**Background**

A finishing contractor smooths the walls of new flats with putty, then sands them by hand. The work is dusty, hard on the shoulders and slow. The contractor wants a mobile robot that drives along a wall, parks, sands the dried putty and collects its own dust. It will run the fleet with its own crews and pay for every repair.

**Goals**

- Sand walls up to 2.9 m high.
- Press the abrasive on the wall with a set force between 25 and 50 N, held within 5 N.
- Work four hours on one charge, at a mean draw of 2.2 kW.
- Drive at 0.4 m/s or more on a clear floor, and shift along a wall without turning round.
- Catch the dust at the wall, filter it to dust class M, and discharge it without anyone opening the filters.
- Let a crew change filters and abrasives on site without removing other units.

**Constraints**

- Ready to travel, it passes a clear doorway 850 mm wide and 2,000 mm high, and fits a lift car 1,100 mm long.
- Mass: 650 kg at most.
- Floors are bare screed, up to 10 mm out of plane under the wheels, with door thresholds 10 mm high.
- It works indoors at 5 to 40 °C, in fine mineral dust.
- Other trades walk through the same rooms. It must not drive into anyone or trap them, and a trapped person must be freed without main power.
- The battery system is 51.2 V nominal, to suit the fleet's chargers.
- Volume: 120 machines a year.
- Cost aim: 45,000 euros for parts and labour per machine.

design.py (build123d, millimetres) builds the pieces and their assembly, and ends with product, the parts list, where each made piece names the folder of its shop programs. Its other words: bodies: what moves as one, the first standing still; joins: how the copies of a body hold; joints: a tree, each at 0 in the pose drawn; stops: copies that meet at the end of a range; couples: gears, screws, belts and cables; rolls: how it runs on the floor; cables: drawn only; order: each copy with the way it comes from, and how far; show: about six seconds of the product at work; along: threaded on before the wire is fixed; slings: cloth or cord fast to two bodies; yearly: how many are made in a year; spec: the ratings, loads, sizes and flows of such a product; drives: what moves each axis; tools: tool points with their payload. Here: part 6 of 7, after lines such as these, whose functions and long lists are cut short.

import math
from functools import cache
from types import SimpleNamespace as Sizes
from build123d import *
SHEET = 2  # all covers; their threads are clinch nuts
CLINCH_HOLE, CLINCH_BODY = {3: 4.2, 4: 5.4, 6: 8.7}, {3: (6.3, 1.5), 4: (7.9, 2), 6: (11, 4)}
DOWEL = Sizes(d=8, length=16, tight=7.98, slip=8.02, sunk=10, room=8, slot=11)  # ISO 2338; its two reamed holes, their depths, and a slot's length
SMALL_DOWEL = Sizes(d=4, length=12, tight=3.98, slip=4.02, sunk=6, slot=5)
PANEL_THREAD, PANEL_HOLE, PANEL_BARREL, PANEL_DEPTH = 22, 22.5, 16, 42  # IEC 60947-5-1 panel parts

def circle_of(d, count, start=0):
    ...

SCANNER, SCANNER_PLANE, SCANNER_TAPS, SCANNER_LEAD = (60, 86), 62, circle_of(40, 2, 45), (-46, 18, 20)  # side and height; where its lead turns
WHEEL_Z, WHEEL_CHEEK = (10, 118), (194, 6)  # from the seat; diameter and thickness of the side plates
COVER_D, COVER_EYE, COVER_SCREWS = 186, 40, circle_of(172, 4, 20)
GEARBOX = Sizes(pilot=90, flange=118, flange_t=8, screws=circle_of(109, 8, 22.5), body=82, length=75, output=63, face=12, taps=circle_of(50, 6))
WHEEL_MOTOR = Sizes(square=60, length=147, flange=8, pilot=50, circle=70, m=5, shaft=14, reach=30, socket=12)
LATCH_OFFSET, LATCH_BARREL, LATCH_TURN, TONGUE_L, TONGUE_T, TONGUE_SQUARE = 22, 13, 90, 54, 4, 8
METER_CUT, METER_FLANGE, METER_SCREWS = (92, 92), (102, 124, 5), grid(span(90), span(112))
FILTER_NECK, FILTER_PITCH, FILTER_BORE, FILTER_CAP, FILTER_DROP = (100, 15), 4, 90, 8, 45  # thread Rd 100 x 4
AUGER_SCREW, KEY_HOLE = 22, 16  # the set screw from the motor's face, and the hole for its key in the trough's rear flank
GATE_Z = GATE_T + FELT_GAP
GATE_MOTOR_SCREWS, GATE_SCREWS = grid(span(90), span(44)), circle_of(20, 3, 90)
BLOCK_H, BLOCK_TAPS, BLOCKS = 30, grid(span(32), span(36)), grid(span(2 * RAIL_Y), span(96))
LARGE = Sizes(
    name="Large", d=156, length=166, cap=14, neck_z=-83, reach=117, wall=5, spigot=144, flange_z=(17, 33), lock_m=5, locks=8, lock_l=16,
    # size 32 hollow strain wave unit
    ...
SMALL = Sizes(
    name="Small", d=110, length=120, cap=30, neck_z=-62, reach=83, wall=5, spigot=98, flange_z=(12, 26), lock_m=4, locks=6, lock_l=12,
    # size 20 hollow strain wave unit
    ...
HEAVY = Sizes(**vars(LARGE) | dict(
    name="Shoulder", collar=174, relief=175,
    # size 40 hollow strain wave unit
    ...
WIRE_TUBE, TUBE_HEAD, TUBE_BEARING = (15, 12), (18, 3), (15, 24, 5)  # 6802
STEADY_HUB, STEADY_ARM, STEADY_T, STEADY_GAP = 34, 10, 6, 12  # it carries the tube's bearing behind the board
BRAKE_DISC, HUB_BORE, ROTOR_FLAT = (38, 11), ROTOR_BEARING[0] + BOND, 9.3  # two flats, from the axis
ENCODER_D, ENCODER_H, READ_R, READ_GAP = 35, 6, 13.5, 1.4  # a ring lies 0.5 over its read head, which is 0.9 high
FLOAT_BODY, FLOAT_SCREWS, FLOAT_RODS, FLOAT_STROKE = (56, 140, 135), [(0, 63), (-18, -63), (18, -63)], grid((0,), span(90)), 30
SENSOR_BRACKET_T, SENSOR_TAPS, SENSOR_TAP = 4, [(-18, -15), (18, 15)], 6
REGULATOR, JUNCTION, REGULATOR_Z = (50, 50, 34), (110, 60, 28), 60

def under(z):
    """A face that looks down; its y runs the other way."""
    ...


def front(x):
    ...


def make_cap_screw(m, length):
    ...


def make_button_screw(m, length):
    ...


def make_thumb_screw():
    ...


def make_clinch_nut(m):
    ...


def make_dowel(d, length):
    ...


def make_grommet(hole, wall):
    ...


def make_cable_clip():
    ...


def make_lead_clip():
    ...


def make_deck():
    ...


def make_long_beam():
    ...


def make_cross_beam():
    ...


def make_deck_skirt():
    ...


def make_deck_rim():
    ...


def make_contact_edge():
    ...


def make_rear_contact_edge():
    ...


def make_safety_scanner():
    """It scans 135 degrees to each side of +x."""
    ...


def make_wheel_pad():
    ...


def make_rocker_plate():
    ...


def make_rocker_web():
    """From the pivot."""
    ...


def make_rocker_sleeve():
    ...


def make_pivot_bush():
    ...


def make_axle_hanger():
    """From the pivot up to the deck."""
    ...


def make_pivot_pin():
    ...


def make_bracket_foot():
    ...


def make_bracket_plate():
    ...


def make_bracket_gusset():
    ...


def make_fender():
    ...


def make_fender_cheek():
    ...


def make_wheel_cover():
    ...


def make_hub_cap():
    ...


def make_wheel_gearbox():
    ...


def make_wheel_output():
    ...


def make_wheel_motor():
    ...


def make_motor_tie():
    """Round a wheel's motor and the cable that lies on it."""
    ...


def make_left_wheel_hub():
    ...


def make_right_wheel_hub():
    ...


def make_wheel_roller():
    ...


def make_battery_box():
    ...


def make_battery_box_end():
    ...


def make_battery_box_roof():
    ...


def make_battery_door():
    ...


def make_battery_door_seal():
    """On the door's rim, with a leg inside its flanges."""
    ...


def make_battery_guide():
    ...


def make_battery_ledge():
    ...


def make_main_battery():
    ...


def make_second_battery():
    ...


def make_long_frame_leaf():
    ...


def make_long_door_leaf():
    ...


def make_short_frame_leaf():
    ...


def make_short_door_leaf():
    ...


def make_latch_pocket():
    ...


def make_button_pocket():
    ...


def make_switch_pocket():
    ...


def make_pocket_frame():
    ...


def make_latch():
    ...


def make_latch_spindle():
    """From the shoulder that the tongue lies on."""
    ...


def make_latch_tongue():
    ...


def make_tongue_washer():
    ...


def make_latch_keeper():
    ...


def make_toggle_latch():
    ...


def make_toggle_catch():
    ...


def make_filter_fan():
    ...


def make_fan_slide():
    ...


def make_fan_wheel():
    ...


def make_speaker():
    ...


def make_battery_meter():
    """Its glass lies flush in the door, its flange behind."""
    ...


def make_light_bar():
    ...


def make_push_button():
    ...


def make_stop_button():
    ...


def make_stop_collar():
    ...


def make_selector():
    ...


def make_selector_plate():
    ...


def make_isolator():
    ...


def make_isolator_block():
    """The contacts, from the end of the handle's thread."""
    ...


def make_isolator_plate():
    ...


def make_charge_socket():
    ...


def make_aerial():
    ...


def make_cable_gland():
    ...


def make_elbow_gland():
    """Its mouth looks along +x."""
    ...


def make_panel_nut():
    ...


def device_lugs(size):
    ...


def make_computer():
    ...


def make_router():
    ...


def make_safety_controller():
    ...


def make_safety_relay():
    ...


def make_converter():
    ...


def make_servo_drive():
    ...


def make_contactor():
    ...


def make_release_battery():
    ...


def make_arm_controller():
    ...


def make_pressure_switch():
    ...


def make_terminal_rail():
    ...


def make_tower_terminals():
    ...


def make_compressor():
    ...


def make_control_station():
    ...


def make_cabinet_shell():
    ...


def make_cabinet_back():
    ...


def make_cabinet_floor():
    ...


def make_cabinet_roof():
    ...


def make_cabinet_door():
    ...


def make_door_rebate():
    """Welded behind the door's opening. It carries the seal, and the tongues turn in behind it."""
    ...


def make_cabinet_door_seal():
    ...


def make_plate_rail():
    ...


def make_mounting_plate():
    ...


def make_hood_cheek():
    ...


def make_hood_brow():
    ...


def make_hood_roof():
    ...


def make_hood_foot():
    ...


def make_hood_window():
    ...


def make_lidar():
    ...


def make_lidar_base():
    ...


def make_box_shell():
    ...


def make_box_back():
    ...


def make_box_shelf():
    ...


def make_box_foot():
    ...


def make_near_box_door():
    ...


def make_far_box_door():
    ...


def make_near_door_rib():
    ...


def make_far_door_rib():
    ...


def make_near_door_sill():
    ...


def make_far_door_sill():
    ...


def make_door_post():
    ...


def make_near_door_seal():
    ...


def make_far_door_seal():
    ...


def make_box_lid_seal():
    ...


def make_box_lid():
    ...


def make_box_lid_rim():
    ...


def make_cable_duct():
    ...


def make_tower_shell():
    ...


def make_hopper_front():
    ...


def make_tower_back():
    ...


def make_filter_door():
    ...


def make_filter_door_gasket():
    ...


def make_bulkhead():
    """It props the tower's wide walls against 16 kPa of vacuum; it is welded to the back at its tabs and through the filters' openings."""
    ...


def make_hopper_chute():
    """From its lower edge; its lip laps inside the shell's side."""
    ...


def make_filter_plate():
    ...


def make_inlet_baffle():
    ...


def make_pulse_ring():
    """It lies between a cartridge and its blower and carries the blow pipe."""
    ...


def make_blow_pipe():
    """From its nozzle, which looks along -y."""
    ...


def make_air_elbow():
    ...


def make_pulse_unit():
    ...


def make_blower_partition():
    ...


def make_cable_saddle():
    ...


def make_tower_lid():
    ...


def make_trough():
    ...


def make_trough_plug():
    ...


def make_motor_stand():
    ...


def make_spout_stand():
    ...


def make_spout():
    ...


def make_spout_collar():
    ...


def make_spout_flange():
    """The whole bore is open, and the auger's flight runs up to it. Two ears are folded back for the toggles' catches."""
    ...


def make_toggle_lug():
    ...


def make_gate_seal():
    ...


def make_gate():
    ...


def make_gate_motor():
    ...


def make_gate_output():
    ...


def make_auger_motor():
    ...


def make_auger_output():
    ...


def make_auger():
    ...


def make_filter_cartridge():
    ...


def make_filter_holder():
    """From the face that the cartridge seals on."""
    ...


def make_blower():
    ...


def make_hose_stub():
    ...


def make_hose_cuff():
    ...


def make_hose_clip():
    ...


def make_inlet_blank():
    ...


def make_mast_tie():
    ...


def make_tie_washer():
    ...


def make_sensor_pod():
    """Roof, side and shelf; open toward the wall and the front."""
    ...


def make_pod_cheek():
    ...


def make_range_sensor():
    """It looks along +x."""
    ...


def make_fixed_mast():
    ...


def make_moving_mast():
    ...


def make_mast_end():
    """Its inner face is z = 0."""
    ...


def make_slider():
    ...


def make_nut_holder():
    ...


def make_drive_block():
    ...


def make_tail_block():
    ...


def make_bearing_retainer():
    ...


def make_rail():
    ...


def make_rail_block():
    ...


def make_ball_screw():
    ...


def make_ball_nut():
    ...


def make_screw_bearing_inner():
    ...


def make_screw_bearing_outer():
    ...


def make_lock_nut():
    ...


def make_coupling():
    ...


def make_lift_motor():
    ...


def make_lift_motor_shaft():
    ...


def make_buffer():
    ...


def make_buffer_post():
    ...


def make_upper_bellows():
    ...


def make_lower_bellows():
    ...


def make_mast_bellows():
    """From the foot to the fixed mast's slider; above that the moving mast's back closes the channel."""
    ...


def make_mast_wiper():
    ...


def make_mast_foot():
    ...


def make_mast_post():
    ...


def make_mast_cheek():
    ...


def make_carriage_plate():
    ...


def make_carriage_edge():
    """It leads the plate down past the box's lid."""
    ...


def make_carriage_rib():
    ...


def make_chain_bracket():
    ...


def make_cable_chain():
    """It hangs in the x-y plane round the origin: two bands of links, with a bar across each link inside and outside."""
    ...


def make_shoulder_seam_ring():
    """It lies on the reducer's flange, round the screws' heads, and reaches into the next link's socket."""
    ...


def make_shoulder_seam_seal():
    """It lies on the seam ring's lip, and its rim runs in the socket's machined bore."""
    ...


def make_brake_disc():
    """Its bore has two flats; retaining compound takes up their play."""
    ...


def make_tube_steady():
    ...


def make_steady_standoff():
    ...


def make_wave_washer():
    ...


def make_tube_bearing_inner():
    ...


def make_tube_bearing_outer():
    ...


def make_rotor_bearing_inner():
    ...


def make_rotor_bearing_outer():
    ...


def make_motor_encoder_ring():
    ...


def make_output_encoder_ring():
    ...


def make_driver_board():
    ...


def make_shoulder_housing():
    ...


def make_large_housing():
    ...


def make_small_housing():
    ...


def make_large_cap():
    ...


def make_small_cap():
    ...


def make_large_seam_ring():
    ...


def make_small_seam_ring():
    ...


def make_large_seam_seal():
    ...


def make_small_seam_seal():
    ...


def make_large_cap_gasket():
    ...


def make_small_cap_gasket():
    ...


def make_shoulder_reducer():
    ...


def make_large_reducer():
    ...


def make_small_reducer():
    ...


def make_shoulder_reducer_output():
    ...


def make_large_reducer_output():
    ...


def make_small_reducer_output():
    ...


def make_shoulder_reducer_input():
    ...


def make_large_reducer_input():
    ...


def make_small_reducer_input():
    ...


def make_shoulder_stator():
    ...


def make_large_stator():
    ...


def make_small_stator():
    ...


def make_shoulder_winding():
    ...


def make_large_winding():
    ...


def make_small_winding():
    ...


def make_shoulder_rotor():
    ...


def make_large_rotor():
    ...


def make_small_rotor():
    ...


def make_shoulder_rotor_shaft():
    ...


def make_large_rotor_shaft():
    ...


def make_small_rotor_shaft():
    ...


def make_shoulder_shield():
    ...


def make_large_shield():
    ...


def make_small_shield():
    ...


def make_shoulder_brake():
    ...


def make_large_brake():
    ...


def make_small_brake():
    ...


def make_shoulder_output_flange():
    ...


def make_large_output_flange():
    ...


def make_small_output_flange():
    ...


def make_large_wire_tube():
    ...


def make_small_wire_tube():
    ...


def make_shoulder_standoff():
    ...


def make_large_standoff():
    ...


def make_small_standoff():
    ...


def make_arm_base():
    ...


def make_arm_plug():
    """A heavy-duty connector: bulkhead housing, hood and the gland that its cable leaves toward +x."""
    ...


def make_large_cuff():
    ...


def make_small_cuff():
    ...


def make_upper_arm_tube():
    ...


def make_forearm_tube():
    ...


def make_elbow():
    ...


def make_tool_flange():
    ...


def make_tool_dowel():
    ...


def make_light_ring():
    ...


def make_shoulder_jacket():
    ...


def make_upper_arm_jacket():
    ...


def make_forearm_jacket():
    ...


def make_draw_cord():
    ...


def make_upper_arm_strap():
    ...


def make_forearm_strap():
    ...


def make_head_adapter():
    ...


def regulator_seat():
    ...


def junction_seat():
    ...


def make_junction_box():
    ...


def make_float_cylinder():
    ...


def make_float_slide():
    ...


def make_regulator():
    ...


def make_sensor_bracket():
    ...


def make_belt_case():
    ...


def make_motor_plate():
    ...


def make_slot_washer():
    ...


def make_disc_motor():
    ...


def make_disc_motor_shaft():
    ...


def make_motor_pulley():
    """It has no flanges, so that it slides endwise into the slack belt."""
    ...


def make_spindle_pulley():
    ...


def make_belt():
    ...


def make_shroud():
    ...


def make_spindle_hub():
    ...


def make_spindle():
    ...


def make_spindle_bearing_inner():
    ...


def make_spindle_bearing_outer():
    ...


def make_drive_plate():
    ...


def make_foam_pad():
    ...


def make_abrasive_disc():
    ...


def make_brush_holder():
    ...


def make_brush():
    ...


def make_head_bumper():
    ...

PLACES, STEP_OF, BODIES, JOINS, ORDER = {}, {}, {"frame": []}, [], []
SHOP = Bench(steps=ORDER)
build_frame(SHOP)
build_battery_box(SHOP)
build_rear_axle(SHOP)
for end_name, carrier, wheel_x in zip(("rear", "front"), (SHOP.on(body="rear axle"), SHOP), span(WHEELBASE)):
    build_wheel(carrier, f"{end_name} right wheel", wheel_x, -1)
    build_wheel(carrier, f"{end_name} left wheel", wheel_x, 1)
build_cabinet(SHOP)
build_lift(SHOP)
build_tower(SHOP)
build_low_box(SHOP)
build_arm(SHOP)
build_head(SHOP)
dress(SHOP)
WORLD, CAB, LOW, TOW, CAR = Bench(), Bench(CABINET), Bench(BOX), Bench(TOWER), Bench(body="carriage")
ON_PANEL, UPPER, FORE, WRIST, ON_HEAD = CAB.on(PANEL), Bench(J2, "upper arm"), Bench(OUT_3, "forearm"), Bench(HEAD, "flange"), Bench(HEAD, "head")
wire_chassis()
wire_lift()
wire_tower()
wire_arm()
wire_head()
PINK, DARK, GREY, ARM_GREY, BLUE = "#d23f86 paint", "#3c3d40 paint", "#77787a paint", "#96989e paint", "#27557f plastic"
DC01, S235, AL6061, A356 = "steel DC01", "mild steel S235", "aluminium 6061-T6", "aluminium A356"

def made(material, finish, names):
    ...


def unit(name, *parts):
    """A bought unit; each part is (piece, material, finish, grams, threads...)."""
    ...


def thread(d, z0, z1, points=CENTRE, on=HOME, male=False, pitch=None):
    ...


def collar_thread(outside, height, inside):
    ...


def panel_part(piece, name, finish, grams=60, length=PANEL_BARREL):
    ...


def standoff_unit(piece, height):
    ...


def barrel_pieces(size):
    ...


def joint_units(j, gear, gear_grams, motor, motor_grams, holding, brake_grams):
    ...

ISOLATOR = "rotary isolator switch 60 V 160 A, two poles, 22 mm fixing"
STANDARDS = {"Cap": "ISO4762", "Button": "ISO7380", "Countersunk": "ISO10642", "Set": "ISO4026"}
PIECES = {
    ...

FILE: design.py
    **made(DC01, PINK, "Near box door, Far box door, Near door rib, Far door rib, Door post, Door rebate, Filter door"),
    **made(DC01, PINK, "Bulkhead, Inlet baffle, Hopper front, Hopper chute, Tower lid, Trough, Sensor pod, Pod cheek"),
    **made(S235, PINK, "Tower shell, Tower back"),
    **made(S235, PINK, "Cabinet floor, Plate rail, Hood foot, Box foot, Box shelf, Filter plate, Motor stand, Spout stand, Spout, Spout flange, Gate"),
    **made(S235, PINK, "Spout collar, Toggle lug, Near door sill, Far door sill"),
    **made(S235, "zinc steel", "Latch tongue, Mast tie, Tie washer, Bearing retainer, Chain bracket, Mounting plate"),
    **made(DC01, "zinc steel", "Inlet blank, Blower partition, Hub cap"),
    **made("aluminium 5052-H32", "aluminium", "Sensor bracket"),
    "Dark latch pocket": {"folder": "latch_pocket", "material": DC01, "finish": DARK},
    **made("acrylic", "#b39aa5 plastic", "Hood window"),
    **made("felt", "grey felt", "Gate seal"),
    **made("foam", "dark grey foam", "Filter door gasket"),
    **made("aluminium 6063-T6", "#a39c90 paint", "Fixed mast, Moving mast"),
    **made(AL6061, "aluminium", "Mast end, Slider, Nut holder, Drive block, Tail block, Upper arm tube, Forearm tube, Tool flange, Head adapter, Belt case, Spindle hub, Drive plate, Hose stub"),
    **made(AL6061, "aluminium", "Buffer post, Pulse ring, Blow pipe, Tube steady, Motor plate"),
    **made(AL6061, "#8d887c paint", "Carriage plate, Carriage rib"),
    **made(AL6061, ARM_GREY, "Arm base"),
    **made(A356, ARM_GREY, "Elbow"),
    **made("aluminium 3003-H14", "aluminium", "Shroud"),
    **made("steel C45", "blackened steel", "Spindle, Pivot pin"),
    **barrel_pieces("Large"),
    **barrel_pieces("Small"),
    **joint_units(HEAVY, "strain wave reducer, high-torque light hollow unit 40, 160 to 1, 586 N m mean, 841 N m peak, bore 46", (4300, 1200, 700),
                  "frameless torque motor 115 x 40, bore 72, 4.5 N m continuous, 2800 rpm at most, 48 V 24 A", (905, 180, 480),
                  "spring-applied holding brake 5 N m, 24 V, bore 20, 86 x 20", 700),
    **joint_units(LARGE, "strain wave reducer, high-torque hollow unit 32, 160 to 1, 281 N m mean, 484 N m peak, bore 36", (3060, 900, 400),
                  "frameless torque motor 100 x 35, bore 62, 3.2 N m continuous, 2800 rpm at most, 48 V 20 A", (595, 135, 340),
                  "spring-applied holding brake 3 N m, 24 V, bore 20, 70 x 30", 480),
    **joint_units(SMALL, "strain wave reducer, high-torque hollow unit 20, 120 to 1, 64 N m mean, 113 N m peak, bore 21", (938, 276, 120),
                  "frameless torque motor 70 x 20, bore 40, 0.75 N m continuous, 3800 rpm at most, 48 V 7 A", (178, 51, 108),
                  "spring-applied holding brake 1.3 N m, 24 V, bore 20, 56 x 20", 170),
    **made("FR4", "green", "Driver board"),
    **standoff_unit("Steady standoff", STEADY_GAP),
    **unit("nylon P-clip 8 mm, 10 wide, M4, black", ("Cable clip", "PA6", "black plastic", 1)),
    **unit("saddle clip 32, two holes, stainless", ("Cable saddle", "stainless steel", "stainless steel", 18)),
    **unit("cable tie 4.8 x 300", ("Motor tie", "PA6", "#b9b2b0 plastic", 2)),
    **unit("flanged composite bush 20 x 23 x 16.5, flange 30", ("Pivot bush", "mild steel strip with sintered bronze and PTFE lining", "tin-plated steel", 16)),
    **unit("wave spring washer for a 32 mm bearing, 31.6 x 26.4 x 0.4, 50 N", ("Wave washer", "spring steel", "bright steel", 0.7)),
    **unit("axial nonius encoder ring 35, bore 20, 32 and 31 pole pairs", ("Motor encoder ring", "steel", "blackened steel", 24, collar_thread(ENCODER_D, ENCODER_H, HUB_BORE))),
    **unit("axial nonius encoder ring 35, bore 15, 32 and 31 pole pairs", ("Output encoder ring", "steel", "blackened steel", 29, collar_thread(ENCODER_D, ENCODER_H, WIRE_TUBE[0]))),
    **unit("LED ring lamp 110, green, 48 V 2 W, with current regulator for 36 to 60 V", ("Light ring", "PC", "#35f0a0 plastic", 25)),
    **unit("heavy-duty connector, size 6B, with bulkhead housing, gasket and hood, 2 x 40 A and 12 signal pins", ("Arm plug", "aluminium", "#6d6d72 paint", 380)),
    **unit("robot jacket for a 1300 mm arm, shoulder sleeve, with zip", ("Shoulder jacket", "fabric", "#9a8e8b fabric", 70)),
    **unit("robot jacket for a 1300 mm arm, upper arm sleeve, with zip", ("Upper arm jacket", "fabric", "#9a8e8b fabric", 210)),
    **unit("robot jacket for a 1300 mm arm, forearm sleeve, with zip", ("Forearm jacket", "fabric", "#9a8e8b fabric", 120)),
    **unit("braided cord 4", ("Draw cord", "polyester cord", "#cfc8c4 fabric", 6)),
    **unit("double-loop cable tie 9 x 600", ("Upper arm strap", "PA6", "#b9b2b0 plastic", 9)),
    **unit("double-loop cable tie 9 x 500", ("Forearm strap", "PA6", "#b9b2b0 plastic", 8)),
    **unit("safety contact edge 24 x 12, self-adhesive, 8.2 kilohm, 2 m", ("Contact edge", "rubber", "#37373a rubber", 500)),
    **unit("safety contact edge 24 x 12, self-adhesive, 8.2 kilohm, 1.2 m", ("Rear contact edge", "rubber", "#37373a rubber", 300)),
    **unit("safety contact edge 14 x 12, self-adhesive, 8.2 kilohm", ("Carriage edge", "rubber", "#37373a rubber", 35)),
    **unit("self-adhesive EPDM foam strip 10 x 6, 3 m", ("Cabinet door seal", "foam", "dark grey foam", 25)),
    **unit("self-adhesive EPDM foam edge strip 10 x 6 with a leg, 1 m", ("Battery door seal", "foam", "dark grey foam", 11)),
    **unit("self-adhesive EPDM foam strip 10 x 3 with a sliding skin, 1.4 m", ("Near door seal", "foam", "dark grey foam", 6)),
    **unit("self-adhesive EPDM foam strip 10 x 3 with a sliding skin, 1.2 m", ("Far door seal", "foam", "dark grey foam", 5)),
    **unit("self-adhesive EPDM foam strip 10 x 3, 2 m", ("Box lid seal", "foam", "dark grey foam", 9)),
    **unit("self-adhesive clip for a 4 mm lead", ("Lead clip", "PA6", "black plastic", 0.6)),
    **unit("knurled thumb screw M6 x 12, with collar, head 24 x 15", ("Thumb screw", "stainless steel", "stainless steel", 28, thread(6, 0, -12, male=True))),
    **unit("servo motor 60, 48 V 400 W, 1.27 N m, with encoder, brake and planetary gearbox 90, 50 to 1", ("Wheel motor", "aluminium", "#2c2c2e paint", 1800),
           ("Wheel gearbox", "steel", "steel", 3100, thread(5, -GEARBOX.length, 12 - GEARBOX.length, circle_of(WHEEL_MOTOR.circle, 4, 45))),
           ("Wheel output", "steel", "steel", 1000, thread(6, GEARBOX.face, 0, GEARBOX.taps))),
    **unit("Mecanum wheel 203, left hand, 300 kg", ("Left wheel hub", "steel", "zinc steel", 6200, thread(4, WHEEL_Z[1], WHEEL_Z[1] - WHEEL_CHEEK[1], COVER_SCREWS)),
           ("Left wheel roller", "polyurethane", "#8f7e6c plastic", 260)),
    **unit("Mecanum wheel 203, right hand, 300 kg", ("Right wheel hub", "steel", "zinc steel", 6200, thread(4, WHEEL_Z[1], WHEEL_Z[1] - WHEEL_CHEEK[1], COVER_SCREWS)),
           ("Right wheel roller", "polyurethane", "#8f7e6c plastic", 260)),
    **unit("blind rubber grommet for a 16 mm hole, 2 mm panel", ("Trough plug", "rubber", "black rubber", 2)),
    **unit("lithium iron phosphate battery 51.2 V 100 Ah, with protection board, fuse and thermistor", ("Main battery", "steel", "#23272e paint", 46000)),
    **unit("lithium iron phosphate battery 51.2 V 75 Ah, with protection board, fuse and thermistor", ("Second battery", "steel", "#23272e paint", 34000)),
    **unit("butt hinge 70 x 36, stainless", ("Long frame leaf", "stainless steel", "stainless steel", 45), ("Long door leaf", "stainless steel", "stainless steel", 30)),
    **unit("butt hinge 44 x 36, stainless", ("Short frame leaf", "stainless steel", "stainless steel", 28), ("Short door leaf", "stainless steel", "stainless steel", 18)),
    **unit("quarter-turn cabinet latch with folding handle and detent, M22", ("Latch", "zinc", "chrome", 115, thread(PANEL_THREAD, 0, -LATCH_BARREL, male=True, pitch=1.5)),
           ("Latch spindle", "zinc", "chrome", 15, thread(4, TONGUE_T - 0.2, -6))),
    **unit("large washer ISO 7093 M4", ("Tongue washer", "steel", "zinc steel", 1)),
    **unit("toggle latch 70 with catch plate", ("Toggle latch", "stainless steel", "stainless steel", 40), ("Toggle catch", "stainless steel", "stainless steel", 5)),
    **unit("filter fan 124, clip-in, 24 V 3 W", ("Filter fan", "ABS", "#b9bab4 plastic", 170), ("Fan wheel", "ABS", "black plastic", 70), ("Fan slide", "ABS", "#2c4478 plastic", 2)),
    **unit("voice alarm speaker 78, clip-in, 24 V 5 W", ("Speaker", "ABS", "#38393b plastic", 150)),
    **unit("battery meter 92, with a flange and M3 inserts, 24 V 1 W", ("Battery meter", "ABS", "#4a4b4e plastic", 120, thread(3, -SHEET, -SHEET - METER_FLANGE[2], METER_SCREWS))),
    **unit("LED light bar 236, green, clip-in, 24 V 4 W", ("Light bar", "PC", "#b8ffd9 plastic", 70)),
    **panel_part("Red button", "push button 22 mm, red, 24 V", "#a3222f plastic"),
    **panel_part("Green button", "push button 22 mm, green, 24 V", "#139a84 plastic"),
    **panel_part("Amber button", "push button 22 mm, amber, 24 V", "#e0731f plastic"),
    **panel_part("White lamp", "LED pilot lamp 22 mm, white, 24 V 0.5 W", "white plastic"),
    **panel_part("Stop button", "emergency stop 22 mm, two break contacts", "#c62a22 plastic", 90),
    **panel_part("Selector", "selector switch 22 mm, 24 V", "black plastic"),
    **panel_part("Brake release", "cam switch 22 mm, ten positions, 24 V 6 A", "black plastic", 90),
    **panel_part("Isolator", ISOLATOR, "#8c1c1c plastic"),
    **unit(ISOLATOR, ("Isolator block", "PA6", "grey plastic", 200)),
    **panel_part("Charge socket", "charging socket 60 V 60 A, two poles", "black plastic", 110),
    **panel_part("Aerial", "puck aerial 78, wireless LAN and mobile", "#2a2c2e plastic", 110),
    **panel_part("Cable gland", "cable gland M22", "black plastic", 12, 10),
    **panel_part("Elbow gland", "elbow cable gland M22", "black plastic", 20, 10),
    **unit("legend plate 64 for an emergency stop", ("Stop collar", "ABS", "#e3a52a plastic", 6)),
    **unit("legend plate 64 x 64 for an isolator", ("Isolator plate", "ABS", "#c9952a plastic", 8)),
    **unit("legend plate 30 x 47 for a selector", ("Selector plate", "ABS", "#c9952a plastic", 3)),
    **unit("panel nut M22 x 1.5", ("Panel nut", "brass", "nickel", 10, thread(PANEL_THREAD, 0, 5, pitch=1.5))),
    **unit("fanless industrial computer 24 V 60 W, with gyroscope", ("Computer", "aluminium", "#33363b paint", 2400)),
    **unit("wireless router and Ethernet switch 24 V 10 W", ("Router", "steel", "#2f4f7f paint", 550)),
    **unit("safety controller 24 V, two channels, with timed outputs and speed monitor", ("Safety controller", "PC", "#e2b91e plastic", 600)),
    **unit("safety relay 24 V, two force-guided contacts of 8 A in series", ("Safety relay", "PC", "#e2b91e plastic", 180)),
    **unit("brake release relay 24 V, four force-guided changeover contacts of 6 A", ("Release relay", "PC", "#e2b91e plastic", 180)),
    **unit("lithium iron phosphate battery 25.6 V 1.5 Ah, with charger, fuse, diode and remote switch", ("Release battery", "PC", "#23272e plastic", 600)),
    **unit("DC converter 48 V to 24 V 480 W", ("Converter", "aluminium", "aluminium", 1200)),
    **unit("two-axis servo drive 48 V, 2 x 20 A, 60 A peak, with 24 V logic and brake supply, safe stop 1 and dynamic braking", ("Servo drive", "aluminium", "#25262a paint", 1300)),
    **unit("DC contactor 60 V 150 A, coil 24 V", ("Contactor", "PA6", "#d8d8d2 plastic", 550)),
    **unit("terminal strip on 35 mm rail, with fuses, precharge resistor and relays", ("Terminal rail", "PA6", "#8e9296 plastic", 2600)),
    **unit("terminal block, ten poles, 4 mm2, on a foot", ("Tower terminals", "PA6", "#8e9296 plastic", 160)),
    **unit("arm controller 48 V 40 A, with 24 V logic supply and two-channel safe stop 1", ("Arm controller", "steel", "#b7b9bd paint", 6500)),
    **unit("oil-free air compressor 48 V 150 W, 7 bar, with pressure switch", ("Compressor", "aluminium", "#44474c paint", 3800)),
    **unit("control station with a button and a rotary switch, 24 V", ("Control station", "steel", PINK, 450)),
    **unit("differential pressure switch 24 V", ("Pressure switch", "steel", PINK, 160)),
    **unit("safety lidar, 270 degrees, two field outputs, 24 V 12 W", ("Lidar", "PC", "#17191b plastic", 1100), ("Lidar base", "aluminium", "#c9c6bd paint", 160)),
    **unit("safety laser scanner, 270 degrees, protective field 4 m, switched fields, 24 V 4 W",
           ("Safety scanner", "PC", "#17191b plastic", 250, thread(3, 0, SENSOR_TAP, SCANNER_TAPS))),
    **unit("laser range sensor 24 V 1 W", ("Range sensor", "PC", "#3b3f44 plastic", 70, thread(3, 0, SENSOR_TAP, SENSOR_TAPS))),
    **unit("worm gear motor 24 V 60 W, 40 rpm, 8 N m", ("Auger motor", "aluminium", "grey steel", 1300), ("Auger output", "steel", "steel", 140)),
    **unit("conveyor screw 96 x 80, 355 long, with hub", ("Auger", "stainless steel", "stainless steel", 1400, thread(6, 0, -8, [(0, AUGER_SCREW)], front(16)))),
    **unit("rotary actuator 24 V 15 W, 10 N m, with worm gear", ("Gate motor", "aluminium", PINK, 900, thread(4, 0, -8, GATE_MOTOR_SCREWS)),
           ("Gate output", "steel", "steel", 140, thread(4, GATE_Z, GATE_Z - 8, GATE_SCREWS))),
    **unit("pleated filter cartridge 140 x 450, 1.1 m2, class M, for pulse cleaning, with a threaded neck and its gasket",
           ("Filter cartridge", "polyester", "white plastic", 900, thread(FILTER_NECK[0], 0, FILTER_NECK[1], male=True, pitch=FILTER_PITCH))),
    **unit("flanged holder for a screw-in filter cartridge, with gasket",
           ("Filter holder", "aluminium", "aluminium", 430, thread(FILTER_NECK[0], 0, FILTER_NECK[1], pitch=FILTER_PITCH))),
    **unit("brushless bypass vacuum blower 144, 48 V 500 W, 16 kPa, with inlet gasket", ("Blower", "aluminium", "aluminium", 2100)),
    **unit("header tank 0.6 litres, 10 bar, with two pulse valves 24 V 8 W and push-in outlets", ("Pulse unit", "aluminium", "aluminium", 1100)),
    **unit("compression elbow 12 mm", ("Air elbow", "brass", "brass", 70)),
    **unit("hose cuff 38, antistatic", ("Hose cuff", "rubber", "#303234 rubber", 35)),
    **unit("worm-drive hose clip 40 to 60", ("Hose clip", "stainless steel", "stainless steel", 22)),
    **unit("profile rail and two carriages 20, standard, 1120 long, 17.8 kN", ("Rail", "bearing steel", "ground steel", 2475),
           ("Rail block", "bearing steel", "ground steel", 300, thread(5, BLOCK_H, BLOCK_H - 6, BLOCK_TAPS))),
    **unit("ball screw and nut 25 x 5, thread 1081 long, 16.9 kN, with wipers", ("Ball screw", "bearing steel", "bright steel", 4000, thread(15, -34, -18, male=True, pitch=1)),
           ("Ball nut", "bearing steel", "grey steel", 390)),
    **unit("angular contact bearing 7002 2RS, sealed, 15 x 32 x 9", ("Thrust bearing inner", "bearing steel", "steel", 10), ("Thrust bearing outer", "bearing steel", "steel", 20)),
    **unit("bearing lock nut M15 x 1", ("Lock nut", "steel", "blackened steel", 25, thread(15, 0, 12, pitch=1))),
    **unit("bellows coupling 34, bores 14 and 12, with clamp hubs", ("Coupling", "aluminium", "aluminium", 70)),
    **unit("servo motor 60, 48 V 600 W, 1.9 N m, with absolute encoder and brake", ("Lift motor", "aluminium", "#2c2c2e paint", 2200), ("Lift motor shaft", "steel", "steel", 100)),
    **unit("rubber buffer 16 x 20 with stud M4", ("Buffer", "rubber", "black rubber", 8, thread(4, 0, -5, male=True))),
    **unit("pleated way cover 170 wide, 1280 extended, 90 closed", ("Upper bellows", "fabric", "#4d4e50 fabric", 330)),
    **unit("pleated way cover 170 wide, 1000 extended, 60 closed", ("Lower bellows", "fabric", "#a3a5a2 fabric", 270)),
    **unit("pleated way cover 170 wide, 1400 extended, 110 closed", ("Mast bellows", "fabric", "#4d4e50 fabric", 380)),
    **unit("self-adhesive pile strip 6 x 4.5", ("Mast wiper", "felt", "grey felt", 20)),
    **unit("cable chain 33 x 90, radius 85, 25 links, with strain relief at both ends", ("Cable chain", "PA6", "#1d1e20 plastic", 1100)),
    **unit("guided low-friction air cylinder, bore 20, stroke 30, with position sensor",
           ("Float cylinder", "aluminium", "aluminium", 1050, thread(6, 0, -14, FLOAT_SCREWS, under(0)),
            thread(4, 0, -8, device_lugs(REGULATOR), regulator_seat()), thread(4, 0, -8, device_lugs(JUNCTION), junction_seat())),
           ("Float slide", "steel", "steel", 480)),
    **unit("junction box with terminals and sensor inputs, 24 V", ("Junction box", "aluminium", "aluminium", 220)),
    **unit("proportional pressure regulator 24 V 3 W, 0 to 7 bar, two flanged outlets", ("Regulator", "aluminium", "chrome", 300)),
    **unit("servo motor 80, 48 V 750 W, 2.4 N m, with encoder", ("Disc motor", "aluminium", "#565d6c paint", 2060), ("Disc motor shaft", "steel", "steel", 190)),
    **unit("timing pulley HTD 5M, 24 teeth, 15 mm belt, bore 19", ("Motor pulley", "aluminium", "aluminium", 60, thread(5, 0, -7.5, [(0, 4.5)], front(17)))),
    **unit("timing pulley HTD 5M, 40 teeth, 15 mm belt, bore 17", ("Spindle pulley", "aluminium", "aluminium", 160, thread(5, 0, -8.5, [(0, 4.5)], front(17)))),
    **unit("timing belt round-tooth 5 mm, 15 wide, endless, 390 long, 78 teeth", ("Belt", "rubber", "black rubber", 20)),
    **unit("foam backing pad 330, self-adhesive", ("Foam pad", "foam", "dark grey foam", 140)),
    **unit("abrasive disc 330, grit 150, self-adhesive", ("Abrasive disc", "card", "#b98a62 paint", 45)),
    **unit("strip brush ring 350 on a band clip", ("Brush holder", "aluminium", "aluminium", 130), ("Brush", "nylon bristles", "#1b1b1e plastic", 90)),
    **unit("safety contact edge 26 x 23, self-adhesive, 8.2 kilohm", ("Head bumper", "rubber", "#3a3c3f rubber", 90)),
    "Tool dowel": {"bought": "ISO2338 6x12"},
    **{f"Dowel {pin.d}x{pin.length}": {"bought": f"ISO2338 {pin.d}x{pin.length}"} for pin in (DOWEL, SMALL_DOWEL)},
    "Slot washer": {"bought": "ISO7089 M5"},
    # These bearings have two rubber seals (2RS)
    **{f"{name} bearing {ring_}": {"bought": f"BEARING {number}"} for name, number in (("Rotor", 6804), ("Tube", 6802), ("Tail", 6002), ("Spindle", 6003)) for ring_ in ("inner", "outer")},
    **{name: {"bought": f"{STANDARDS[name.split()[0]]} {name.split()[2]}"} for name in PLACES if " screw M" in name},
    **{f"Clinch nut M{m}": {"bought": f"CLINCH M{m}"} for m in CLINCH_HOLE},
    **{name: {"bought": "rubber grommet for a {} mm hole, {} mm panel".format(*name.split()[1].split("x")), "material": "rubber", "finish": "black rubber", "flexible": True}
       for name in PLACES if name.startswith("Grommet")},
}
for springy in ("Belt", "Wave washer"):
    PIECES[springy]["flexible"] = True

if __name__ == "__main__":
    assembly = Compound(children=[
        *[place * make_deck() for place in PLACES["Deck"]],  # Deck
        *[place * make_long_beam() for place in PLACES["Long beam"]],  # Long beam
        *[place * make_cross_beam() for place in PLACES["Cross beam"]],  # Cross beam
        *[place * make_wheel_pad() for place in PLACES["Wheel pad"]],  # Wheel pad
        *[place * make_axle_hanger() for place in PLACES["Axle hanger"]],  # Axle hanger
        *[place * make_deck_skirt() for place in PLACES["Deck skirt"]],  # Deck skirt
        *[place * make_deck_rim() for place in PLACES["Deck rim"]],  # Deck rim
        *[place * make_safety_scanner() for place in PLACES["Safety scanner"]],  # Safety scanner
        *[place * make_battery_box() for place in PLACES["Battery box"]],  # Battery box
        *[place * make_battery_box_end() for place in PLACES["Battery box end"]],  # Battery box end
        *[place * make_battery_box_roof() for place in PLACES["Battery box roof"]],  # Battery box roof
        *[place * make_latch_keeper() for place in PLACES["Latch keeper"]],  # Latch keeper
        *[place * make_battery_guide() for place in PLACES["Battery guide"]],  # Battery guide
        *[place * make_battery_ledge() for place in PLACES["Battery ledge"]],  # Battery ledge
        *[place * make_clinch_nut(6) for place in PLACES["Clinch nut M6"]],  # Clinch nut M6
        *[place * make_main_battery() for place in PLACES["Main battery"]],  # Main battery
        *[place * make_battery_door() for place in PLACES["Battery door"]],  # Battery door
        *[place * make_battery_door_seal() for place in PLACES["Battery door seal"]],  # Battery door seal
        *[place * make_latch_pocket() for place in PLACES["Dark latch pocket"]],  # Dark latch pocket
        *[place * make_latch() for place in PLACES["Latch"]],  # Latch
        *[place * make_latch_spindle() for place in PLACES["Latch spindle"]],  # Latch spindle
        *[place * make_panel_nut() for place in PLACES["Panel nut"]],  # Panel nut
        *[place * make_short_frame_leaf() for place in PLACES["Short frame leaf"]],  # Short frame leaf
        *[place * make_short_door_leaf() for place in PLACES["Short door leaf"]],  # Short door leaf
        *[place * make_clinch_nut(4) for place in PLACES["Clinch nut M4"]],  # Clinch nut M4
        *[place * make_latch_tongue() for place in PLACES["Latch tongue"]],  # Latch tongue
        *[place * make_tongue_washer() for place in PLACES["Tongue washer"]],  # Tongue washer
        *[place * make_rocker_plate() for place in PLACES["Rocker plate"]],  # Rocker plate
        *[place * make_rocker_web() for place in PLACES["Rocker web"]],  # Rocker web
        *[place * make_rocker_sleeve() for place in PLACES["Rocker sleeve"]],  # Rocker sleeve
        *[place * make_pivot_bush() for place in PLACES["Pivot bush"]],  # Pivot bush
        *[place * make_pivot_pin() for place in PLACES["Pivot pin"]],  # Pivot pin
        *[place * make_bracket_plate() for place in PLACES["Bracket plate"]],  # Bracket plate
        *[place * make_bracket_foot() for place in PLACES["Bracket foot"]],  # Bracket foot
        *[place * make_bracket_gusset() for place in PLACES["Bracket gusset"]],  # Bracket gusset
        *[place * make_fender_cheek() for place in PLACES["Fender cheek"]],  # Fender cheek
        *[place * make_fender() for place in PLACES["Fender"]],  # Fender
        *[place * make_wheel_gearbox() for place in PLACES["Wheel gearbox"]],  # Wheel gearbox
        *[place * make_wheel_output() for place in PLACES["Wheel output"]],  # Wheel output
        *[place * make_wheel_motor() for place in PLACES["Wheel motor"]],  # Wheel motor
        *[place * make_right_wheel_hub() for place in PLACES["Right wheel hub"]],  # Right wheel hub
        *[place * make_wheel_roller() for place in PLACES["Right wheel roller"]],  # Right wheel roller
        *[place * make_wheel_cover() for place in PLACES["Wheel cover"]],  # Wheel cover
        *[place * make_hub_cap() for place in PLACES["Hub cap"]],  # Hub cap
        *[place * make_motor_tie() for place in PLACES["Motor tie"]],  # Motor tie
        *[place * make_left_wheel_hub() for place in PLACES["Left wheel hub"]],  # Left wheel hub
        *[place * make_wheel_roller() for place in PLACES["Left wheel roller"]],  # Left wheel roller
        *[place * make_cabinet_shell() for place in PLACES["Cabinet shell"]],  # Cabinet shell
        *[place * make_door_rebate() for place in PLACES["Door rebate"]],  # Door rebate
        *[place * make_cabinet_door_seal() for place in PLACES["Cabinet door seal"]],  # Cabinet door seal
        *[place * make_switch_pocket() for place in PLACES["Switch pocket"]],  # Switch pocket
        *[place * make_cabinet_floor() for place in PLACES["Cabinet floor"]],  # Cabinet floor
        *[place * make_cabinet_roof() for place in PLACES["Cabinet roof"]],  # Cabinet roof
        *[place * make_aerial() for place in PLACES["Aerial"]],  # Aerial
        *[place * make_cable_gland() for place in PLACES["Cable gland"]],  # Cable gland
        *[place * make_elbow_gland() for place in PLACES["Elbow gland"]],  # Elbow gland
        *[place * make_hood_roof() for place in PLACES["Hood roof"]],  # Hood roof
        *[place * make_hood_brow() for place in PLACES["Hood brow"]],  # Hood brow
        *[place * make_hood_foot() for place in PLACES["Hood foot"]],  # Hood foot
        *[place * make_hood_cheek() for place in PLACES["Hood cheek"]],  # Hood cheek
        *[place * make_clinch_nut(3) for place in PLACES["Clinch nut M3"]],  # Clinch nut M3
        *[place * make_hood_window() for place in PLACES["Hood window"]],  # Hood window
        *[place * make_lidar() for place in PLACES["Lidar"]],  # Lidar
        *[place * make_lidar_base() for place in PLACES["Lidar base"]],  # Lidar base
        *[place * make_grommet(30, 8) for place in PLACES["Grommet 30x8"]],  # Grommet 30x8
        *[place * make_isolator_plate() for place in PLACES["Isolator plate"]],  # Isolator plate
        *[place * make_isolator() for place in PLACES["Isolator"]],  # Isolator
        *[place * make_isolator_block() for place in PLACES["Isolator block"]],  # Isolator block
        *[place * make_pocket_frame() for place in PLACES["Pocket frame"]],  # Pocket frame
        *[place * make_charge_socket() for place in PLACES["Charge socket"]],  # Charge socket
        *[place * make_selector_plate() for place in PLACES["Selector plate"]],  # Selector plate
        *[place * make_selector() for place in PLACES["Selector"]],  # Selector
        *[place * make_selector() for place in PLACES["Brake release"]],  # Brake release
        *[place * make_filter_fan() for place in PLACES["Filter fan"]],  # Filter fan
        *[place * make_fan_wheel() for place in PLACES["Fan wheel"]],  # Fan wheel
        *[place * make_fan_slide() for place in PLACES["Fan slide"]],  # Fan slide
        *[place * make_light_bar() for place in PLACES["Light bar"]],  # Light bar
        *[place * make_cabinet_door() for place in PLACES["Cabinet door"]],  # Cabinet door
        *[place * make_latch_pocket() for place in PLACES["Latch pocket"]],  # Latch pocket
        *[place * make_button_pocket() for place in PLACES["Button pocket"]],  # Button pocket
        *[place * make_push_button() for place in PLACES["Red button"]],  # Red button
        *[place * make_push_button() for place in PLACES["White lamp"]],  # White lamp
        *[place * make_push_button() for place in PLACES["Green button"]],  # Green button
        *[place * make_push_button() for place in PLACES["Amber button"]],  # Amber button
        *[place * make_stop_collar() for place in PLACES["Stop collar"]],  # Stop collar
        *[place * make_stop_button() for place in PLACES["Stop button"]],  # Stop button
        *[place * make_battery_meter() for place in PLACES["Battery meter"]],  # Battery meter
        *[place * make_long_frame_leaf() for place in PLACES["Long frame leaf"]],  # Long frame leaf
        *[place * make_long_door_leaf() for place in PLACES["Long door leaf"]],  # Long door leaf
        *[place * make_grommet(50, 16) for place in PLACES["Grommet 50x16"]],  # Grommet 50x16
        *[place * make_cabinet_back() for place in PLACES["Cabinet back"]],  # Cabinet back
        *[place * make_plate_rail() for place in PLACES["Plate rail"]],  # Plate rail
        *[place * make_grommet(50, 2) for place in PLACES["Grommet 50x2"]],  # Grommet 50x2
        *[place * make_mounting_plate() for place in PLACES["Mounting plate"]],  # Mounting plate
        *[place * make_computer() for place in PLACES["Computer"]],  # Computer
        *[place * make_router() for place in PLACES["Router"]],  # Router
        *[place * make_safety_controller() for place in PLACES["Safety controller"]],  # Safety controller
        *[place * make_safety_relay() for place in PLACES["Safety relay"]],  # Safety relay
        *[place * make_safety_relay() for place in PLACES["Release relay"]],  # Release relay
        *[place * make_converter() for place in PLACES["Converter"]],  # Converter
        *[place * make_servo_drive() for place in PLACES["Servo drive"]],  # Servo drive
        *[place * make_contactor() for place in PLACES["Contactor"]],  # Contactor
        *[place * make_terminal_rail() for place in PLACES["Terminal rail"]],  # Terminal rail
        *[place * make_release_battery() for place in PLACES["Release battery"]],  # Release battery
        *[place * make_mast_foot() for place in PLACES["Mast foot"]],  # Mast foot
        *[place * make_mast_post() for place in PLACES["Mast post"]],  # Mast post
        *[place * make_mast_cheek() for place in PLACES["Mast cheek"]],  # Mast cheek
        *[place * make_dowel(8, 16) for place in PLACES["Dowel 8x16"]],  # Dowel 8x16
        *[place * make_fixed_mast() for place in PLACES["Fixed mast"]],  # Fixed mast
        *[place * make_grommet(18, 19) for place in PLACES["Grommet 18x19"]],  # Grommet 18x19
        *[place * make_rail() for place in PLACES["Rail"]],  # Rail
        *[place * make_rail_block() for place in PLACES["Rail block"]],  # Rail block
        *[place * make_drive_block() for place in PLACES["Drive block"]],  # Drive block
        *[place * make_tail_block() for place in PLACES["Tail block"]],  # Tail block
        *[place * make_screw_bearing_outer() for place in PLACES["Thrust bearing outer"]],  # Thrust bearing outer
        *[place * make_screw_bearing_inner() for place in PLACES["Thrust bearing inner"]],  # Thrust bearing inner
        *[place * make_bearing_retainer() for place in PLACES["Bearing retainer"]],  # Bearing retainer
        *[place * make_buffer() for place in PLACES["Buffer"]],  # Buffer
        *[place * make_ball_screw() for place in PLACES["Ball screw"]],  # Ball screw
        *[place * make_ball_nut() for place in PLACES["Ball nut"]],  # Ball nut
        *[place * make_lock_nut() for place in PLACES["Lock nut"]],  # Lock nut
        *[place * make_coupling() for place in PLACES["Coupling"]],  # Coupling
        *[place * make_lift_motor() for place in PLACES["Lift motor"]],  # Lift motor
        *[place * make_lift_motor_shaft() for place in PLACES["Lift motor shaft"]],  # Lift motor shaft

        *[place * make_nut_holder() for place in PLACES["Nut holder"]],  # Nut holder
        *[place * make_screw_bearing_outer() for place in PLACES["Tail bearing outer"]],  # Tail bearing outer
        *[place * make_screw_bearing_inner() for place in PLACES["Tail bearing inner"]],  # Tail bearing inner
        *[place * make_mast_end() for place in PLACES["Mast end"]],  # Mast end
        *[place * make_slider() for place in PLACES["Slider"]],  # Slider
        *[place * make_cable_clip() for place in PLACES["Cable clip"]],  # Cable clip
        *[place * make_mast_bellows() for place in PLACES["Mast bellows"]],  # Mast bellows
        *[place * make_mast_wiper() for place in PLACES["Mast wiper"]],  # Mast wiper
        *[place * make_moving_mast() for place in PLACES["Moving mast"]],  # Moving mast
        *[place * make_buffer_post() for place in PLACES["Buffer post"]],  # Buffer post
        *[place * make_upper_bellows() for place in PLACES["Upper bellows"]],  # Upper bellows
        *[place * make_lower_bellows() for place in PLACES["Lower bellows"]],  # Lower bellows
        *[place * make_carriage_plate() for place in PLACES["Carriage plate"]],  # Carriage plate
        *[place * make_carriage_rib() for place in PLACES["Carriage rib"]],  # Carriage rib
        *[place * make_carriage_edge() for place in PLACES["Carriage edge"]],  # Carriage edge
        *[place * make_lead_clip() for place in PLACES["Lead clip"]],  # Lead clip
        *[place * make_chain_bracket() for place in PLACES["Chain bracket"]],  # Chain bracket
        *[place * make_tower_shell() for place in PLACES["Tower shell"]],  # Tower shell
        *[place * make_hopper_front() for place in PLACES["Hopper front"]],  # Hopper front
        *[place * make_hopper_chute() for place in PLACES["Hopper chute"]],  # Hopper chute
        *[place * make_bulkhead() for place in PLACES["Bulkhead"]],  # Bulkhead
        *[place * make_filter_plate() for place in PLACES["Filter plate"]],  # Filter plate
        *[place * make_inlet_baffle() for place in PLACES["Inlet baffle"]],  # Inlet baffle
        *[place * make_tower_back() for place in PLACES["Tower back"]],  # Tower back
        *[place * make_trough() for place in PLACES["Trough"]],  # Trough
        *[place * make_motor_stand() for place in PLACES["Motor stand"]],  # Motor stand
        *[place * make_spout_stand() for place in PLACES["Spout stand"]],  # Spout stand
        *[place * make_toggle_lug() for place in PLACES["Toggle lug"]],  # Toggle lug
        *[place * make_spout_collar() for place in PLACES["Spout collar"]],  # Spout collar
        *[place * make_spout() for place in PLACES["Spout"]],  # Spout
        *[place * make_spout_flange() for place in PLACES["Spout flange"]],  # Spout flange
        *[place * make_sensor_pod() for place in PLACES["Sensor pod"]],  # Sensor pod
        *[place * make_pod_cheek() for place in PLACES["Pod cheek"]],  # Pod cheek
        *[place * make_range_sensor() for place in PLACES["Range sensor"]],  # Range sensor
        *[place * make_grommet(30, 4) for place in PLACES["Grommet 30x4"]],  # Grommet 30x4
        *[place * make_auger_motor() for place in PLACES["Auger motor"]],  # Auger motor
        *[place * make_auger_output() for place in PLACES["Auger output"]],  # Auger output
        *[place * make_auger() for place in PLACES["Auger"]],  # Auger
        *[place * make_trough_plug() for place in PLACES["Trough plug"]],  # Trough plug
        *[place * make_gate_motor() for place in PLACES["Gate motor"]],  # Gate motor
        *[place * make_gate_output() for place in PLACES["Gate output"]],  # Gate output
        *[place * make_gate_seal() for place in PLACES["Gate seal"]],  # Gate seal
        *[place * make_gate() for place in PLACES["Gate"]],  # Gate
        *[place * make_filter_cartridge() for place in PLACES["Filter cartridge"]],  # Filter cartridge
        *[place * make_filter_holder() for place in PLACES["Filter holder"]],  # Filter holder
        *[place * make_filter_door_gasket() for place in PLACES["Filter door gasket"]],  # Filter door gasket
        *[place * make_filter_door() for place in PLACES["Filter door"]],  # Filter door
        *[place * make_thumb_screw() for place in PLACES["Thumb screw"]],  # Thumb screw
        *[place * make_pulse_ring() for place in PLACES["Pulse ring"]],  # Pulse ring
        *[place * make_blow_pipe() for place in PLACES["Blow pipe"]],  # Blow pipe
        *[place * make_air_elbow() for place in PLACES["Air elbow"]],  # Air elbow
        *[place * make_blower() for place in PLACES["Blower"]],  # Blower
        *[place * make_blower_partition() for place in PLACES["Blower partition"]],  # Blower partition
        *[place * make_pulse_unit() for place in PLACES["Pulse unit"]],  # Pulse unit
        *[place * make_tower_terminals() for place in PLACES["Tower terminals"]],  # Tower terminals
        *[place * make_grommet(16, 2) for place in PLACES["Grommet 16x2"]],  # Grommet 16x2
        *[place * make_hose_stub() for place in PLACES["Hose stub"]],  # Hose stub
        *[place * make_hose_cuff() for place in PLACES["Hose cuff"]],  # Hose cuff
        *[place * make_hose_clip() for place in PLACES["Hose clip"]],  # Hose clip
        *[place * make_grommet(7, 2) for place in PLACES["Grommet 7x2"]],  # Grommet 7x2
        *[place * make_inlet_blank() for place in PLACES["Inlet blank"]],  # Inlet blank
        *[place * make_control_station() for place in PLACES["Control station"]],  # Control station
        *[place * make_pressure_switch() for place in PLACES["Pressure switch"]],  # Pressure switch
        *[place * make_tower_lid() for place in PLACES["Tower lid"]],  # Tower lid
        *[place * make_toggle_latch() for place in PLACES["Toggle latch"]],  # Toggle latch
        *[place * make_toggle_catch() for place in PLACES["Toggle catch"]],  # Toggle catch
        *[place * make_mast_tie() for place in PLACES["Mast tie"]],  # Mast tie
        *[place * make_tie_washer() for place in PLACES["Tie washer"]],  # Tie washer
        *[place * make_grommet(30, 12) for place in PLACES["Grommet 30x12"]],  # Grommet 30x12
        *[place * make_second_battery() for place in PLACES["Second battery"]],  # Second battery
        *[place * make_box_shell() for place in PLACES["Box shell"]],  # Box shell
        *[place * make_box_shelf() for place in PLACES["Box shelf"]],  # Box shelf
        *[place * make_box_back() for place in PLACES["Box back"]],  # Box back
        *[place * make_box_foot() for place in PLACES["Box foot"]],  # Box foot
        *[place * make_cable_duct() for place in PLACES["Cable duct"]],  # Cable duct
        *[place * make_near_box_door() for place in PLACES["Near box door"]],  # Near box door
        *[place * make_near_door_rib() for place in PLACES["Near door rib"]],  # Near door rib
        *[place * make_far_box_door() for place in PLACES["Far box door"]],  # Far box door
        *[place * make_far_door_rib() for place in PLACES["Far door rib"]],  # Far door rib
        *[place * make_door_post() for place in PLACES["Door post"]],  # Door post
        *[place * make_near_door_sill() for place in PLACES["Near door sill"]],  # Near door sill
        *[place * make_far_door_sill() for place in PLACES["Far door sill"]],  # Far door sill
        *[place * make_near_door_seal() for place in PLACES["Near door seal"]],  # Near door seal
        *[place * make_far_door_seal() for place in PLACES["Far door seal"]],  # Far door seal
        *[place * make_grommet(70, 5) for place in PLACES["Grommet 70x5"]],  # Grommet 70x5
        *[place * make_grommet(60, 2) for place in PLACES["Grommet 60x2"]],  # Grommet 60x2
        *[place * make_grommet(50, 4) for place in PLACES["Grommet 50x4"]],  # Grommet 50x4
        *[place * make_arm_controller() for place in PLACES["Arm controller"]],  # Arm controller
        *[place * make_compressor() for place in PLACES["Compressor"]],  # Compressor
        *[place * make_speaker() for place in PLACES["Speaker"]],  # Speaker
        *[place * make_box_lid() for place in PLACES["Box lid"]],  # Box lid
        *[place * make_box_lid_rim() for place in PLACES["Box lid rim"]],  # Box lid rim
        *[place * make_box_lid_seal() for place in PLACES["Box lid seal"]],  # Box lid seal
        *[place * make_arm_base() for place in PLACES["Arm base"]],  # Arm base
        *[place * make_arm_plug() for place in PLACES["Arm plug"]],  # Arm plug
        *[place * make_shoulder_housing() for place in PLACES["Shoulder housing"]],  # Shoulder housing
        *[place * make_large_housing() for place in PLACES["Large housing"]],  # Large housing
        *[place * make_shoulder_stator() for place in PLACES["Shoulder stator"]],  # Shoulder stator
        *[place * make_large_stator() for place in PLACES["Large stator"]],  # Large stator
        *[place * make_shoulder_winding() for place in PLACES["Shoulder winding"]],  # Shoulder winding
        *[place * make_large_winding() for place in PLACES["Large winding"]],  # Large winding
        *[place * make_shoulder_reducer() for place in PLACES["Shoulder reducer"]],  # Shoulder reducer
        *[place * make_large_reducer() for place in PLACES["Large reducer"]],  # Large reducer
        *[place * make_shoulder_reducer_output() for place in PLACES["Shoulder reducer output"]],  # Shoulder reducer output
        *[place * make_large_reducer_output() for place in PLACES["Large reducer output"]],  # Large reducer output
        *[place * make_shoulder_reducer_input() for place in PLACES["Shoulder reducer input"]],  # Shoulder reducer input
        *[place * make_large_reducer_input() for place in PLACES["Large reducer input"]],  # Large reducer input
        *[place * make_shoulder_rotor_shaft() for place in PLACES["Shoulder rotor shaft"]],  # Shoulder rotor shaft
        *[place * make_large_rotor_shaft() for place in PLACES["Large rotor shaft"]],  # Large rotor shaft
        *[place * make_shoulder_rotor() for place in PLACES["Shoulder rotor"]],  # Shoulder rotor
        *[place * make_large_rotor() for place in PLACES["Large rotor"]],  # Large rotor
        *[place * make_rotor_bearing_outer() for place in PLACES["Rotor bearing outer"]],  # Rotor bearing outer
        *[place * make_rotor_bearing_inner() for place in PLACES["Rotor bearing inner"]],  # Rotor bearing inner
        *[place * make_wave_washer() for place in PLACES["Wave washer"]],  # Wave washer
        *[place * make_shoulder_shield() for place in PLACES["Shoulder shield"]],  # Shoulder shield
        *[place * make_large_shield() for place in PLACES["Large shield"]],  # Large shield
        *[place * make_brake_disc() for place in PLACES["Shoulder brake disc"]],  # Shoulder brake disc
        *[place * make_brake_disc() for place in PLACES["Large brake disc"]],  # Large brake disc
        *[place * make_shoulder_brake() for place in PLACES["Shoulder brake"]],  # Shoulder brake
        *[place * make_large_brake() for place in PLACES["Large brake"]],  # Large brake
        *[place * make_motor_encoder_ring() for place in PLACES["Motor encoder ring"]],  # Motor encoder ring
        *[place * make_shoulder_standoff() for place in PLACES["Shoulder standoff"]],  # Shoulder standoff
        *[place * make_large_standoff() for place in PLACES["Large standoff"]],  # Large standoff
        *[place * make_driver_board() for place in PLACES["Driver board"]],  # Driver board
        *[place * make_steady_standoff() for place in PLACES["Steady standoff"]],  # Steady standoff
        *[place * make_shoulder_seam_ring() for place in PLACES["Shoulder seam ring"]],  # Shoulder seam ring
        *[place * make_large_seam_ring() for place in PLACES["Large seam ring"]],  # Large seam ring
        *[place * make_shoulder_seam_seal() for place in PLACES["Shoulder seam seal"]],  # Shoulder seam seal
        *[place * make_large_seam_seal() for place in PLACES["Large seam seal"]],  # Large seam seal
        *[place * make_dowel(4, 12) for place in PLACES["Dowel 4x12"]],  # Dowel 4x12
        *[place * make_shoulder_output_flange() for place in PLACES["Shoulder output flange"]],  # Shoulder output flange
        *[place * make_large_output_flange() for place in PLACES["Large output flange"]],  # Large output flange
        *[place * make_large_wire_tube() for place in PLACES["Large wire tube"]],  # Large wire tube
        *[place * make_output_encoder_ring() for place in PLACES["Output encoder ring"]],  # Output encoder ring
        *[place * make_tube_steady() for place in PLACES["Tube steady"]],  # Tube steady
        *[place * make_tube_bearing_outer() for place in PLACES["Tube bearing outer"]],  # Tube bearing outer
        *[place * make_tube_bearing_inner() for place in PLACES["Tube bearing inner"]],  # Tube bearing inner
        *[place * make_large_cap_gasket() for place in PLACES["Large cap gasket"]],  # Large cap gasket
        *[place * make_large_cap() for place in PLACES["Large cap"]],  # Large cap
        *[place * make_upper_arm_tube() for place in PLACES["Upper arm tube"]],  # Upper arm tube
        *[place * make_large_cuff() for place in PLACES["Large cuff"]],  # Large cuff
        *[place * make_elbow() for place in PLACES["Elbow"]],  # Elbow
        *[place * make_small_cap_gasket() for place in PLACES["Small cap gasket"]],  # Small cap gasket
        *[place * make_small_cap() for place in PLACES["Small cap"]],  # Small cap
        *[place * make_forearm_tube() for place in PLACES["Forearm tube"]],  # Forearm tube
        *[place * make_small_cuff() for place in PLACES["Small cuff"]],  # Small cuff
        *[place * make_small_housing() for place in PLACES["Small housing"]],  # Small housing
        *[place * make_small_stator() for place in PLACES["Small stator"]],  # Small stator
        *[place * make_small_winding() for place in PLACES["Small winding"]],  # Small winding
        *[place * make_small_reducer() for place in PLACES["Small reducer"]],  # Small reducer
        *[place * make_small_reducer_output() for place in PLACES["Small reducer output"]],  # Small reducer output
        *[place * make_small_reducer_input() for place in PLACES["Small reducer input"]],  # Small reducer input
        *[place * make_small_rotor_shaft() for place in PLACES["Small rotor shaft"]],  # Small rotor shaft
        *[place * make_small_rotor() for place in PLACES["Small rotor"]],  # Small rotor
        *[place * make_small_shield() for place in PLACES["Small shield"]],  # Small shield
        *[place * make_brake_disc() for place in PLACES["Small brake disc"]],  # Small brake disc
        *[place * make_small_brake() for place in PLACES["Small brake"]],  # Small brake
        *[place * make_small_standoff() for place in PLACES["Small standoff"]],  # Small standoff
        *[place * make_small_seam_ring() for place in PLACES["Small seam ring"]],  # Small seam ring
        *[place * make_small_seam_seal() for place in PLACES["Small seam seal"]],  # Small seam seal
        *[place * make_small_output_flange() for place in PLACES["Small output flange"]],  # Small output flange
        *[place * make_small_wire_tube() for place in PLACES["Small wire tube"]],  # Small wire tube
        *[place * make_light_ring() for place in PLACES["Light ring"]],  # Light ring
        *[place * make_tool_flange() for place in PLACES["Tool flange"]],  # Tool flange
        *[place * make_tool_dowel() for place in PLACES["Tool dowel"]],  # Tool dowel
        *[place * make_head_adapter() for place in PLACES["Head adapter"]],  # Head adapter
        *[place * make_sensor_bracket() for place in PLACES["Sensor bracket"]],  # Sensor bracket
        *[place * make_float_cylinder() for place in PLACES["Float cylinder"]],  # Float cylinder
        *[place * make_float_slide() for place in PLACES["Float slide"]],  # Float slide
        *[place * make_regulator() for place in PLACES["Regulator"]],  # Regulator
        *[place * make_junction_box() for place in PLACES["Junction box"]],  # Junction box
        *[place * make_spindle_hub() for place in PLACES["Spindle hub"]],  # Spindle hub
        *[place * make_spindle_bearing_outer() for place in PLACES["Spindle bearing outer"]],  # Spindle bearing outer
        *[place * make_spindle_bearing_inner() for place in PLACES["Spindle bearing inner"]],  # Spindle bearing inner
        *[place * make_spindle() for place in PLACES["Spindle"]],  # Spindle
        *[place * make_shroud() for place in PLACES["Shroud"]],  # Shroud
        *[place * make_spindle_pulley() for place in PLACES["Spindle pulley"]],  # Spindle pulley
        *[place * make_belt() for place in PLACES["Belt"]],  # Belt
        *[place * make_belt_case() for place in PLACES["Belt case"]],  # Belt case
        *[place * make_motor_plate() for place in PLACES["Motor plate"]],  # Motor plate
        *[place * make_disc_motor() for place in PLACES["Disc motor"]],  # Disc motor
        *[place * make_disc_motor_shaft() for place in PLACES["Disc motor shaft"]],  # Disc motor shaft
        *[place * make_motor_pulley() for place in PLACES["Motor pulley"]],  # Motor pulley
        *[place * make_slot_washer() for place in PLACES["Slot washer"]],  # Slot washer
        *[place * make_head_bumper() for place in PLACES["Head bumper"]],  # Head bumper
        *[place * make_brush_holder() for place in PLACES["Brush holder"]],  # Brush holder
        *[place * make_brush() for place in PLACES["Brush"]],  # Brush
        *[place * make_drive_plate() for place in PLACES["Drive plate"]],  # Drive plate
        *[place * make_foam_pad() for place in PLACES["Foam pad"]],  # Foam pad
        *[place * make_abrasive_disc() for place in PLACES["Abrasive disc"]],  # Abrasive disc
        *[place * make_contact_edge() for place in PLACES["Contact edge"]],  # Contact edge
        *[place * make_rear_contact_edge() for place in PLACES["Rear contact edge"]],  # Rear contact edge
        *[place * make_cable_chain() for place in PLACES["Cable chain"]],  # Cable chain
        *[place * make_cable_saddle() for place in PLACES["Cable saddle"]],  # Cable saddle
        *[place * make_shoulder_jacket() for place in PLACES["Shoulder jacket"]],  # Shoulder jacket
        *[place * make_draw_cord() for place in PLACES["Draw cord"]],  # Draw cord
        *[place * make_upper_arm_jacket() for place in PLACES["Upper arm jacket"]],  # Upper arm jacket
        *[place * make_forearm_jacket() for place in PLACES["Forearm jacket"]],  # Forearm jacket
        *[place * make_upper_arm_strap() for place in PLACES["Upper arm strap"]],  # Upper arm strap
        *[place * make_forearm_strap() for place in PLACES["Forearm strap"]],  # Forearm strap
        *[place * make_button_screw(3, 5) for place in PLACES["Button screw M3x5"]],  # Button screw M3x5
        *[place * make_button_screw(3, 6) for place in PLACES["Button screw M3x6"]],  # Button screw M3x6
        *[place * make_button_screw(4, 8) for place in PLACES["Button screw M4x8"]],  # Button screw M4x8
        *[place * make_button_screw(4, 10) for place in PLACES["Button screw M4x10"]],  # Button screw M4x10
        *[place * make_button_screw(4, 12) for place in PLACES["Button screw M4x12"]],  # Button screw M4x12
        *[place * make_button_screw(5, 10) for place in PLACES["Button screw M5x10"]],  # Button screw M5x10
        *[place * make_button_screw(5, 16) for place in PLACES["Button screw M5x16"]],  # Button screw M5x16
        *[place * make_button_screw(8, 20) for place in PLACES["Button screw M8x20"]],  # Button screw M8x20
        *[place * make_cap_screw(3, 8) for place in PLACES["Cap screw M3x8"]],  # Cap screw M3x8
